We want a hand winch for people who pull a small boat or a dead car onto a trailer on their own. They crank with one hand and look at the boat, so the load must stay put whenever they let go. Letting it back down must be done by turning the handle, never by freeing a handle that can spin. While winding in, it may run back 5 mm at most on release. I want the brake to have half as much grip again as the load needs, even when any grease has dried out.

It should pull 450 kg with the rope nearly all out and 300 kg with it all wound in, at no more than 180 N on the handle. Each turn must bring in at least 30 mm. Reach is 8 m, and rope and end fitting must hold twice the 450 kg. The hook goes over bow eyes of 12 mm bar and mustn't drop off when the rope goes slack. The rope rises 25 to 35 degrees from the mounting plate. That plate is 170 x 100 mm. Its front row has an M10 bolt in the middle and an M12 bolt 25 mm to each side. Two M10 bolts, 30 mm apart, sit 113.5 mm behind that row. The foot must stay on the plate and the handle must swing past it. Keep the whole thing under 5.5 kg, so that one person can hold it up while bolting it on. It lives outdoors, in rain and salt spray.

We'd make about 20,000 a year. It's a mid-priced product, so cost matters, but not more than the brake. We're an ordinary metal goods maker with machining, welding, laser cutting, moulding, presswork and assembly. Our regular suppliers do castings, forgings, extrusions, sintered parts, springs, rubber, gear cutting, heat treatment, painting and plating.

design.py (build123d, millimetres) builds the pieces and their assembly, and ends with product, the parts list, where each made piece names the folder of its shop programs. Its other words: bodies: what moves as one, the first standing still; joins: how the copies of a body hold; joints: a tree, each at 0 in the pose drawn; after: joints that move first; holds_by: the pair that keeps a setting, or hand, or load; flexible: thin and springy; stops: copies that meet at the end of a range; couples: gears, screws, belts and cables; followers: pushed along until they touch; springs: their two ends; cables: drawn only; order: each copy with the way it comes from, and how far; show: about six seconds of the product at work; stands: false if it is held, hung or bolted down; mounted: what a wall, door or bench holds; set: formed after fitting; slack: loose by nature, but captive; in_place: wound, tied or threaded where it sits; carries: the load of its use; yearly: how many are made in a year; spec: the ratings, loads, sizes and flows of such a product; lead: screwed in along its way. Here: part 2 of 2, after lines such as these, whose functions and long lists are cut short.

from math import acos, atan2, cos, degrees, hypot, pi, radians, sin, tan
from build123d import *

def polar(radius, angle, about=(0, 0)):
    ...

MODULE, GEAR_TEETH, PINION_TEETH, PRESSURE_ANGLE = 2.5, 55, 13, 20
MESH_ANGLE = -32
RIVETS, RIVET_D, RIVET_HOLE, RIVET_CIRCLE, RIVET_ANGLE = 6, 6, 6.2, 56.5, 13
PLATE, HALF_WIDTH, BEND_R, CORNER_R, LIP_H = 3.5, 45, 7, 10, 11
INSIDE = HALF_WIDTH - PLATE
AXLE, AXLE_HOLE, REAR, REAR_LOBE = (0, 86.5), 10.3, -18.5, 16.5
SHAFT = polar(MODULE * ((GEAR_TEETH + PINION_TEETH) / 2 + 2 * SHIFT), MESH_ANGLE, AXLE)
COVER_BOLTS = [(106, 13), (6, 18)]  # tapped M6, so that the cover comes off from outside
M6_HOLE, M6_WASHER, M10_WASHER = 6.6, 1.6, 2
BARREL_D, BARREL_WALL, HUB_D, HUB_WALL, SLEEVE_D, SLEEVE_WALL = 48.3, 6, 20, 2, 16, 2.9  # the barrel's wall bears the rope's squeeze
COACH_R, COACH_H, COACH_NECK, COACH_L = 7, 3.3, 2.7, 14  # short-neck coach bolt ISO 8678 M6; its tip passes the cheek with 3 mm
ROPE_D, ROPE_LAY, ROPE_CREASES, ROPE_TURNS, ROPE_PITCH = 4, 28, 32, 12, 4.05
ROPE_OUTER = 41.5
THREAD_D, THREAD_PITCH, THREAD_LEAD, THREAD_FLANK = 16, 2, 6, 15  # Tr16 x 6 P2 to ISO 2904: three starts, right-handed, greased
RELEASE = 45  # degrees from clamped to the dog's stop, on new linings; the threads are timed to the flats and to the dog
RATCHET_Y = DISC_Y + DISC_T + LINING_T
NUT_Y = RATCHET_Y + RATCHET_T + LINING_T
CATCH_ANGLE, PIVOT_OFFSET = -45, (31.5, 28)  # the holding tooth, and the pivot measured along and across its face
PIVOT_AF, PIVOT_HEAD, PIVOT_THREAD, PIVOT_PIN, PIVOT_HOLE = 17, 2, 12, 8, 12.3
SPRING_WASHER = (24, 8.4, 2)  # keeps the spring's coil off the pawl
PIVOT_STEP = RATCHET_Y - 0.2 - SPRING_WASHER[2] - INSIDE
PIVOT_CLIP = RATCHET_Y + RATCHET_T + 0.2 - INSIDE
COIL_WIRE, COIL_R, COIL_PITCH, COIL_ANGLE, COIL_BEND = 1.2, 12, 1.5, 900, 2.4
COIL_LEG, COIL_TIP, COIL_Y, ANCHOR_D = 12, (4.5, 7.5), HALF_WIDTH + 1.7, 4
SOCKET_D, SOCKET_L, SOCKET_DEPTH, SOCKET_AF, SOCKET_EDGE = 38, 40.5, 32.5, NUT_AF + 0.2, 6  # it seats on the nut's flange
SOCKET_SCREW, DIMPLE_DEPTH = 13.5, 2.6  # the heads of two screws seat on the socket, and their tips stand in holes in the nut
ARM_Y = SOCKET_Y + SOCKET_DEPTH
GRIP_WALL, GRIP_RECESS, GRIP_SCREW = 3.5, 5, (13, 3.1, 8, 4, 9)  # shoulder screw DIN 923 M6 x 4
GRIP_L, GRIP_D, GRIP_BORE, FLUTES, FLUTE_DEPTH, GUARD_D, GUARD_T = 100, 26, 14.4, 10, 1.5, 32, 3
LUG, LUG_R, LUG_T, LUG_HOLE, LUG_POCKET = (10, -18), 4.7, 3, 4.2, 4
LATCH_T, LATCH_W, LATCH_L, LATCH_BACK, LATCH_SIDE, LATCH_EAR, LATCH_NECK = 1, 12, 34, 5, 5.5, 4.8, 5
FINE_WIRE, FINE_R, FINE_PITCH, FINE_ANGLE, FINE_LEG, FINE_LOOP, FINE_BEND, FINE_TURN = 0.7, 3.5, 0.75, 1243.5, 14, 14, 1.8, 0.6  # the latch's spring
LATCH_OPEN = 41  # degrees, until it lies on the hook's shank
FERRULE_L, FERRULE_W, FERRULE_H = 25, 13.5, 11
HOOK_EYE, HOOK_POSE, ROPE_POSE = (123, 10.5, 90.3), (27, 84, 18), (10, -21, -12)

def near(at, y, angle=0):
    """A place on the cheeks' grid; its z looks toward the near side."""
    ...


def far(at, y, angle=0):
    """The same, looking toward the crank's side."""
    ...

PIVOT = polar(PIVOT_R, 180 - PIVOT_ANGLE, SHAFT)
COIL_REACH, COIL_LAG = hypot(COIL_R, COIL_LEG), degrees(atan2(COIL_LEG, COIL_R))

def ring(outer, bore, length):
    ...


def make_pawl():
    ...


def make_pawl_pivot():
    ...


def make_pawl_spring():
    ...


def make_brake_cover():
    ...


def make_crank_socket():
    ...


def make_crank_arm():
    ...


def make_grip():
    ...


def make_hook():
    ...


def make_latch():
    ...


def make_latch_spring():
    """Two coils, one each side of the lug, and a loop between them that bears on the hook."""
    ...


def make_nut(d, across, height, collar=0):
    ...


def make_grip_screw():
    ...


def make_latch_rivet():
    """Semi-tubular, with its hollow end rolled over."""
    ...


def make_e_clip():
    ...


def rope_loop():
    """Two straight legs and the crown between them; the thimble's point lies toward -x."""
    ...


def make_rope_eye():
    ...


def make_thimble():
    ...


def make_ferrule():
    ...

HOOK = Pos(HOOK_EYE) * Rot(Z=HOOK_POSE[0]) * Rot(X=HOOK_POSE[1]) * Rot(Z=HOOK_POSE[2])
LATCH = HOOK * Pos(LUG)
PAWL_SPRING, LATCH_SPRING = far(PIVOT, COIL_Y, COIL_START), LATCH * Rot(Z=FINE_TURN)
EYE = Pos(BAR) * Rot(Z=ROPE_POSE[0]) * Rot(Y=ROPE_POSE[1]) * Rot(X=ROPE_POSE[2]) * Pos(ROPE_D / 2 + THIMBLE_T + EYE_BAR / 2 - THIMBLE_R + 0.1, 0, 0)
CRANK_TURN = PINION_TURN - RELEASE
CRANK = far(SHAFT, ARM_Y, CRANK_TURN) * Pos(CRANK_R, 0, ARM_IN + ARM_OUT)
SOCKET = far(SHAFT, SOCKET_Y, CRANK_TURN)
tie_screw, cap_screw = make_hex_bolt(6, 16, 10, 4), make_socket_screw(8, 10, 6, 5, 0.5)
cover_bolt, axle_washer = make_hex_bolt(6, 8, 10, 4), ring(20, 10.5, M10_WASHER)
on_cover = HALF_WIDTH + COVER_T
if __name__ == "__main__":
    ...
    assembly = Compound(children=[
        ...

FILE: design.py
        far(PIVOT, INSIDE) * make_pawl_pivot(),  # Pawl pivot-1
        far(PIVOT, HALF_WIDTH) * make_nut(PIVOT_THREAD, 18, 6),  # Pivot nut-1
        far(PIVOT, INSIDE + PIVOT_STEP) * ring(*SPRING_WASHER),  # Pawl washer-1
        PAWL_SPRING * make_pawl_spring(),  # Pawl spring-1
        far(PIVOT, RATCHET_Y, CATCH_ANGLE) * make_pawl(),  # Pawl-1
        far(PIVOT, INSIDE + PIVOT_CLIP) * make_e_clip(),  # Pawl clip-1
        far(SHAFT, HALF_WIDTH) * make_brake_cover(),  # Brake cover-1

        *[far(at, on_cover + M6_WASHER) * cover_bolt for at in COVER_BOLTS],  # Cover bolt
        SOCKET * make_crank_socket(),  # Crank socket-1
        *[SOCKET * Pos(Z=SOCKET_SCREW) * Rot(X=a) * Pos(Z=SOCKET_D / 2) * cap_screw for a in (90, -90)],  # Socket screw
        far(SHAFT, ARM_Y, CRANK_TURN) * make_crank_arm(),  # Crank arm-1
        CRANK * Pos(Z=GRIP_RECESS + GRIP_WALL + 0.25 - GRIP_L) * make_grip(),  # Grip-1
        CRANK * make_grip_screw(),  # Grip screw-1
        EYE * make_rope_eye(),  # Rope eye-1
        EYE * make_thimble(),  # Thimble-1
        EYE * make_ferrule(),  # Ferrule-1
        HOOK * make_hook(),  # Hook-1
        LATCH * make_latch(),  # Latch-1
        LATCH_SPRING * make_latch_spring(),  # Latch spring-1
        LATCH * Pos(Z=LATCH_W / 2 + 0.1) * make_latch_rivet(),  # Latch rivet-1
    ])

ZINC, RED, OILED, ROPE = "zinc steel", "#c0102a paint", "#80705f bronze", "galvanised wire rope 7 x 19, grade 1960 (breaks at 11.3 kN), 4 mm x 10 m"
Y = (0, 1, 0)
PULL, LEAVE = 30, 25  # degrees above the base: the loaded rope, and the slack rope where it leaves the drum
ROPE_Y = -7
PAY_OUT = 8900  # four turns stay on the barrel, and let 430 N of a 5.3 kN pull reach the clamp
ROPE_RATIO = -radians(ROPE_OUTER)  # mm a degree of the full drum; it falls to 0.46 on the first layer


def made(name, material, finish=ZINC, **more):
    return {name: {"folder": name.lower().replace(" ", "_"), "material": material, "finish": finish, **more}}


def thread(male, d, pitch, start, end):
    return {"male": male, "d": d, "pitch": pitch, "from": [0, 0, start], "to": [0, 0, end]}


def spot(place, *at):
    return list((place * Pos(*at)).position)


def way(place, *along):
    return list(Vector(spot(place, *along)) - place.position)


def rising(angle):
    return [cos(radians(angle)), 0, sin(radians(angle))]


def copies(name, count):
    return [f"{name}-{k + 1}" for k in range(count)]


def put(*names, side=1, travel=40):
    return {"put": list(names), "from": [0, side, 0], "travel": travel}


FERRULE_END = rope_loop()[0] - FERRULE_L
product = {
    "name": "Geared hand winch with load brake, 450 kg",
    "yearly": 20000,
    "pieces": {
        **made("Frame", "mild steel S235", RED),
        **made("Tie bar", "free-cutting steel 11SMnPb30"),
        **made("Sleeve", "mild steel S235"),
        **made("Hub", "mild steel S235"),
        **made("Barrel", "structural steel S355"),
        **made("Plain flange", "structural steel S355"),  # both flanges are of the forming grade S355MC
        **made("Gear flange", "structural steel S355"),
        **made("Ring gear", "case-hardening steel 16MnCr5"),
        **made("Rope clamp", "steel C45"),
        **made("Small bush", "sintered bronze", OILED),
        **made("Large bush", "sintered bronze", OILED),
        **made("Pinion shaft", "alloy steel 42CrMo4"),
        **made("Pinion", "case-hardening steel 16MnCr5"),
        **made("Backing disc", "steel C45"),
        **made("Friction disc", "bakelite", "dark grey plastic"),  # fibre-reinforced, with a friction of 0.4 or more on steel
        **made("Ratchet wheel", "steel C45"),
        **made("Brake nut", "case-hardening steel 16MnCr5"),  # hardened, so that its dog doesn't burr
        **made("Stop washer", "case-hardening steel 16MnCr5"),
        **made("Pawl pivot", "bolt steel 23MnB4"),
        **made("Pawl", "steel C45"),
        **made("Pawl spring", "stainless spring steel 301", "stainless steel", flexible=True),
        **made("Brake cover", "steel DC01", RED),
        **made("Crank socket", "cold-heading steel C10C"),
        **made("Crank arm", "structural steel S355"),
        **made("Grip", "PP", "black plastic"),
        **made("Hook", "steel C45"),
        **made("Latch", "steel DC01"),
        **made("Latch spring", "stainless spring steel 301", "stainless steel", flexible=True),
        "Label": {"bought": "self-adhesive warning label 50 x 65", "material": "PVC", "finish": "#f7d936 plastic"},
        "Washer": {"bought": "ISO7089 M6"},
        "Tie screw": {"bought": "ISO4017 M6x16"},
        "Axle bolt": {"bought": "hexagon bolt ISO 4014 M10 x 110, class 8.8", "material": "steel", "finish": ZINC, "threads": [thread(True, 10, 1.5, -84, -110)]},
        "Axle washer": {"bought": "ISO7089 M10"},
        "Axle nut": {"bought": "nylon-insert nut DIN 985 M10", "material": "steel", "finish": ZINC, "threads": [thread(False, 10, 1.5, 0, 7)]},
        "Rivet": {"bought": "flat head rivet DIN 7338 A 6 x 14", "material": "steel", "finish": ZINC, "set": True},
        "Clamp bolt": {"bought": "short-neck coach bolt ISO 8678 M6 x 14, class 8.8", "material": "steel", "finish": ZINC, "threads": [thread(True, 6, 1, -COACH_NECK, -COACH_L)]},
        "Clamp nut": {"bought": "ISO7040 M6"},
        "Small circlip": {"bought": "circlip DIN 471 20 x 1.2", "material": "spring steel", "finish": "blackened steel", "flexible": True},
        "Large circlip": {"bought": "circlip DIN 471 26 x 1.2", "material": "spring steel", "finish": "blackened steel", "flexible": True},
        "Snap ring": {"bought": "circlip DIN 471 18 x 1.2", "material": "spring steel", "finish": ZINC, "flexible": True},
        "End screw": {"bought": "flanged button head screw ISO 7380-2 M6 x 12", "material": "steel", "finish": ZINC, "threads": [thread(True, 6, 1, 0, -12)]},
        "Grip screw": {"bought": "shoulder screw DIN 923 M6 x 4", "material": "steel", "finish": ZINC, "threads": [thread(True, 6, 1, 0, -9)]},
        "Pawl washer": {"bought": "washer ISO 7093 8", "material": "steel", "finish": ZINC},
        "Pivot nut": {"bought": "thin nut ISO 8675 M12 x 1.5", "material": "steel", "finish": ZINC, "threads": [thread(False, PIVOT_THREAD, 1.5, 0, 6)]},
        "Pawl clip": {"bought": "DIN6799 7"},
        "Cover bolt": {"bought": "ISO4017 M6x8"},
        "Socket screw": {"bought": "ISO4762 M6x8"},  # with a nylon locking patch
        "Latch rivet": {"bought": "semi-tubular rivet DIN 6791 4 x 14", "material": "steel", "finish": ZINC, "set": True},
        "Wound rope": {"bought": ROPE, "material": "steel wire rope", "finish": ZINC, "grams": 600},
        "Rope eye": {"bought": ROPE, "material": "steel wire rope", "finish": ZINC, "grams": 10},
        "Thimble": {"bought": "light thimble for 4 mm rope, 15 wide inside", "material": "steel", "finish": "brass", "flexible": True},  # yellow zinc; bent open to fit and shut again
        "Ferrule": {"bought": "oval swaging sleeve for 4 mm rope, 25 long", "material": "aluminium", "finish": "aluminium"},
    },

    "bodies": {
        "frame": ["Frame-1"],
        "drum": ["Hub-1", "Barrel-1", "Plain flange-1", "Gear flange-1", "Ring gear-1", *copies("Rivet", RIVETS),
                 "Wound rope-1", "Rope clamp-1", "Clamp bolt-1", "Clamp nut-1"],
        "shaft": ["Pinion shaft-1", "Pinion-1", "Snap ring-1", "Backing disc-1", "Stop washer-1", "End screw-1"],
        "ratchet": ["Ratchet wheel-1", *copies("Friction disc", 2)],  # the discs lie loose and may slip on either face
        "crank": ["Brake nut-1", "Crank socket-1", *copies("Socket screw", 2), "Crank arm-1", "Grip screw-1"],
        "grip": ["Grip-1"],
        "pawl": ["Pawl-1"],
        "eye": ["Rope eye-1", "Thimble-1", "Ferrule-1"],
        "hook": ["Hook-1", "Latch rivet-1", "Latch spring-1"],
        "latch": ["Latch-1"],
    },
    "joins": [
        ["Label-1", "Frame-1", "glue"],
        ["Barrel-1", "Gear flange-1", "weld"], ["Barrel-1", "Plain flange-1", "weld"],  # MIG fillets
        ["Hub-1", "Gear flange-1", "weld"], ["Hub-1", "Plain flange-1", "weld"], ["Crank arm-1", "Crank socket-1", "weld"],
        *([rivet, "Gear flange-1", "stake"] for rivet in copies("Rivet", RIVETS)),
        ["Wound rope-1", "Barrel-1", "linked"],  # held by the friction of its turns and by the clamp
        # Thread locker, which a spanner undoes
        ["End screw-1", "Pinion shaft-1", "glue"], ["Grip screw-1", "Crank arm-1", "glue"], ["Pivot nut-1", "Pawl pivot-1", "glue"],
        *([screw, "Tie bar-1", "glue"] for screw in copies("Tie screw", 2)),
        ["Ferrule-1", "Rope eye-1", "crimp"],
        ["Small circlip-1", "Small bush-1", "snap"], ["Large circlip-1", "Large bush-1", "snap"], ["Snap ring-1", "Pinion shaft-1", "snap"],
    ],

    "joints": [
        {"name": "crank", "type": "hinge", "on": "frame", "moves": "shaft", "at": spot(far(SHAFT, 0)), "axis": Y},
        {"name": "drum", "type": "hinge", "on": "frame", "moves": "drum", "at": spot(far(AXLE, 0)), "axis": Y},
        {"name": "brake", "type": "screw", "on": "shaft", "moves": "crank", "at": spot(far(SHAFT, NUT_Y)), "axis": Y,
         "pitch": THREAD_LEAD, "range": [0, RELEASE], "holds_by": ["Brake nut-1", "Friction disc-2"]},
        {"name": "slip", "type": "hinge", "on": "shaft", "moves": "ratchet", "at": spot(far(SHAFT, RATCHET_Y)), "axis": Y,
         "after": {"brake": 20}, "holds_by": ["Friction disc-1", "Backing disc-1"]},
        # The pawl lifts 6 degrees over a tooth; its spring ends the swing, and no stop
        {"name": "pawl", "type": "hinge", "on": "frame", "moves": "pawl", "at": spot(far(PIVOT, RATCHET_Y)), "axis": Y, "range": [0, 8]},
        {"name": "grip", "type": "hinge", "on": "crank", "moves": "grip", "at": spot(CRANK), "axis": Y},
        # The hook hangs on its rope and is linked through the thimble: both are free every way
        {"name": "rope", "type": "slide", "on": "frame", "moves": "eye", "at": spot(EYE, FERRULE_END, 0, 0), "axis": rising(PULL), "range": [0, PAY_OUT], "slack": True},
        {"name": "swing", "type": "hinge", "on": "eye", "moves": "hook", "at": HOOK_EYE, "axis": way(HOOK, 0, 0, 1), "slack": True},
        {"name": "latch", "type": "hinge", "on": "hook", "moves": "latch", "at": spot(LATCH), "axis": way(LATCH, 0, 0, -1), "range": [0, LATCH_OPEN]},
    ],
    "stops": [
        {"joint": "brake", "at": 0, "between": ["Brake nut-1", "Friction disc-2"]},
        {"joint": "brake", "at": RELEASE, "between": ["Brake nut-1", "Stop washer-1"]},
        {"joint": "latch", "at": 0, "between": ["Latch-1", "Hook-1"]},
        {"joint": "latch", "at": LATCH_OPEN, "between": ["Latch-1", "Hook-1"]},
    ],
    "couples": [
        {"follows": "drum", "drive": "crank", "ratio": -PINION_TEETH / GEAR_TEETH, "between": ["Ring gear-1", "Pinion-1"]},
        {"follows": "rope", "drive": "drum", "ratio": ROPE_RATIO, "cable": True, "drum": "Wound rope-1"},
    ],
    "followers": [{"joint": "pawl", "between": ["Pawl-1", "Ratchet wheel-1"], "toward": -1}],
    "springs": [
        {"copy": "Pawl spring-1", "from": ["frame", spot(PAWL_SPRING, COIL_R, -COIL_LEG, -COIL_TIP[0])],
         "to": ["pawl", spot(PAWL_SPRING, *polar(COIL_REACH, COIL_ANGLE + COIL_LAG), COIL_PITCH * COIL_ANGLE / 360 + COIL_TIP[1])]},
        {"copy": "Latch spring-1", "from": ["hook", spot(LATCH_SPRING, *polar(FINE_LOOP, FINE_ANGLE + 90, polar(FINE_R, FINE_ANGLE)), 0)],
         "to": ["latch", spot(LATCH_SPRING, FINE_R, -FINE_LEG, LUG_T / 2)]},
    ],
    "cables": [{"d": ROPE_D, "finish": ZINC, "through": [
        ["drum", spot(near(AXLE, ROPE_Y), *polar(BARREL_D / 2 + ROPE_D, LEAVE - 135), 0), rising(LEAVE - 45)],
        ["frame", spot(near(AXLE, ROPE_Y), *polar(ROPE_OUTER, LEAVE - 90), 0), rising(LEAVE)],
        ["eye", spot(EYE, FERRULE_END, -ROPE_D / 2, 0), way(EYE, 1, 0, 0)]]}],
    "order": [
        {"group": "drum", "steps": [
            {"put": ["Gear flange-1"]}, put("Barrel-1", side=-1), put("Hub-1", travel=90), put("Plain flange-1", side=-1),
            put("Ring gear-1"), put(*copies("Rivet", RIVETS)), put("Clamp bolt-1", travel=20), put("Sleeve-1", travel=90)]},
        {"group": "crank", "steps": [
            {"put": ["Crank socket-1"]}, put("Crank arm-1"), put("Grip-1", travel=110), put("Grip screw-1")]},
        {"group": "hook", "steps": [
            {"put": ["Hook-1"]}, {"put": ["Latch spring-1"], "from": way(LATCH, 1, 0, 0), "travel": 20},
            {"put": ["Latch-1"], "path": [way(LATCH, 7, 14, 0), way(LATCH, 30, 0, 0)]}, {"put": ["Latch rivet-1"], "from": way(LATCH, 0, 0, 1), "travel": 20},
            {"put": ["Thimble-1"], "in_place": "opened"}, {"put": ["Rope eye-1"], "in_place": "threaded"},
            {"put": ["Ferrule-1"], "from": way(EYE, -1, 0, 0), "travel": 30}]},  # slid on before the eye is formed, and pressed after
        {"put": ["Frame-1"]},
        put("Small bush-1", side=-1), put("Large bush-1"), put("Small circlip-1", travel=10), put("Large circlip-1", side=-1, travel=10),
        put("Pawl pivot-1", side=-1, travel=25), put("Pivot nut-1"),
        # The shaft passes through pinion and circlip, and pliers open the circlip over the seat
        *({"put": [name], "from": [1, 0, 0], "travel": 70} for name in ("Pinion-1", "Snap ring-1")), put("Pinion shaft-1", travel=100),
        put("Backing disc-1", travel=45), put("Friction disc-1"), put("Ratchet wheel-1"), put("Friction disc-2"),
        # Clamped on the right start, the dog stands at the narrow flat; on the other two the stop washer won't seat
        {**put("Brake nut-1"), "lead": THREAD_LEAD, "at": spot(SOCKET)},
        put("Stop washer-1"), put("End screw-1"),  # check, also at relining: the nut grips the ratchet wheel, turns back 30 to 60 degrees, and its dog knocks on the tab
        put("Pawl spring-1"), put("Pawl washer-1"), put("Pawl-1"),
        {"put": ["Pawl clip-1"], "from": [1, 0, 0], "travel": 9},
        {"put": ["@drum"], "from": rising(180 + MESH_ANGLE), "travel": 120},  # the cheeks are still free to spring apart
        put("Axle washer-2"), put("Axle bolt-1", travel=115), put("Axle washer-1", side=-1), put("Axle nut-1", side=-1),
        {"put": ["Tie bar-1"], "from": [0, 0, 1], "travel": 30}, put("Washer-1", side=-1), put("Tie screw-1", side=-1),
        put("Brake cover-1", travel=50), put(*copies("Washer", 4)[1:]), put("Tie screw-2", *copies("Cover bolt", 2)),
        put("@crank"), *({"put": [f"Socket screw-{k}"], "from": way(SOCKET, 0, side, 0), "travel": 15} for k, side in ((1, -1), (2, 1))),
        # The tail is clamped first, and the crank winds the rope on with the hook at its end
        {"put": ["Wound rope-1"], "in_place": "wound"}, put("Rope clamp-1", side=-1), put("Clamp nut-1", side=-1),
        {"put": ["@hook"], "from": [1, 0, 1], "travel": 80},
        put("Label-1", side=-1),
    ],
    "show": [
        {"move": {"brake": 20}, "seconds": 0.3},
        {"move": {"crank": 720, "slip": -720, "swing": 85}, "seconds": 2, "steady": True},
        {"move": {"latch": 30}, "seconds": 0.5}, {"move": {"latch": 0, "brake": 0}, "seconds": 0.5},
        {"move": {"crank": 0}, "seconds": 2.7, "steady": True},
    ],
    "carries": [{"on": ["Hook-1"], "newtons": 5300, "way": rising(PULL)}],  # a fifth over the rated 450 kg, on the first layer; the full drum is sized for 3300 N
    "spec": {"grams": 4500,
             "loads": [{"joint": "drum", "newton_metres": 139}, {"on": "Grip-1", "newtons": 160, "way": [0, 0, 1]}]},
    "stands": False, "mounted": ["Frame-1"],
}
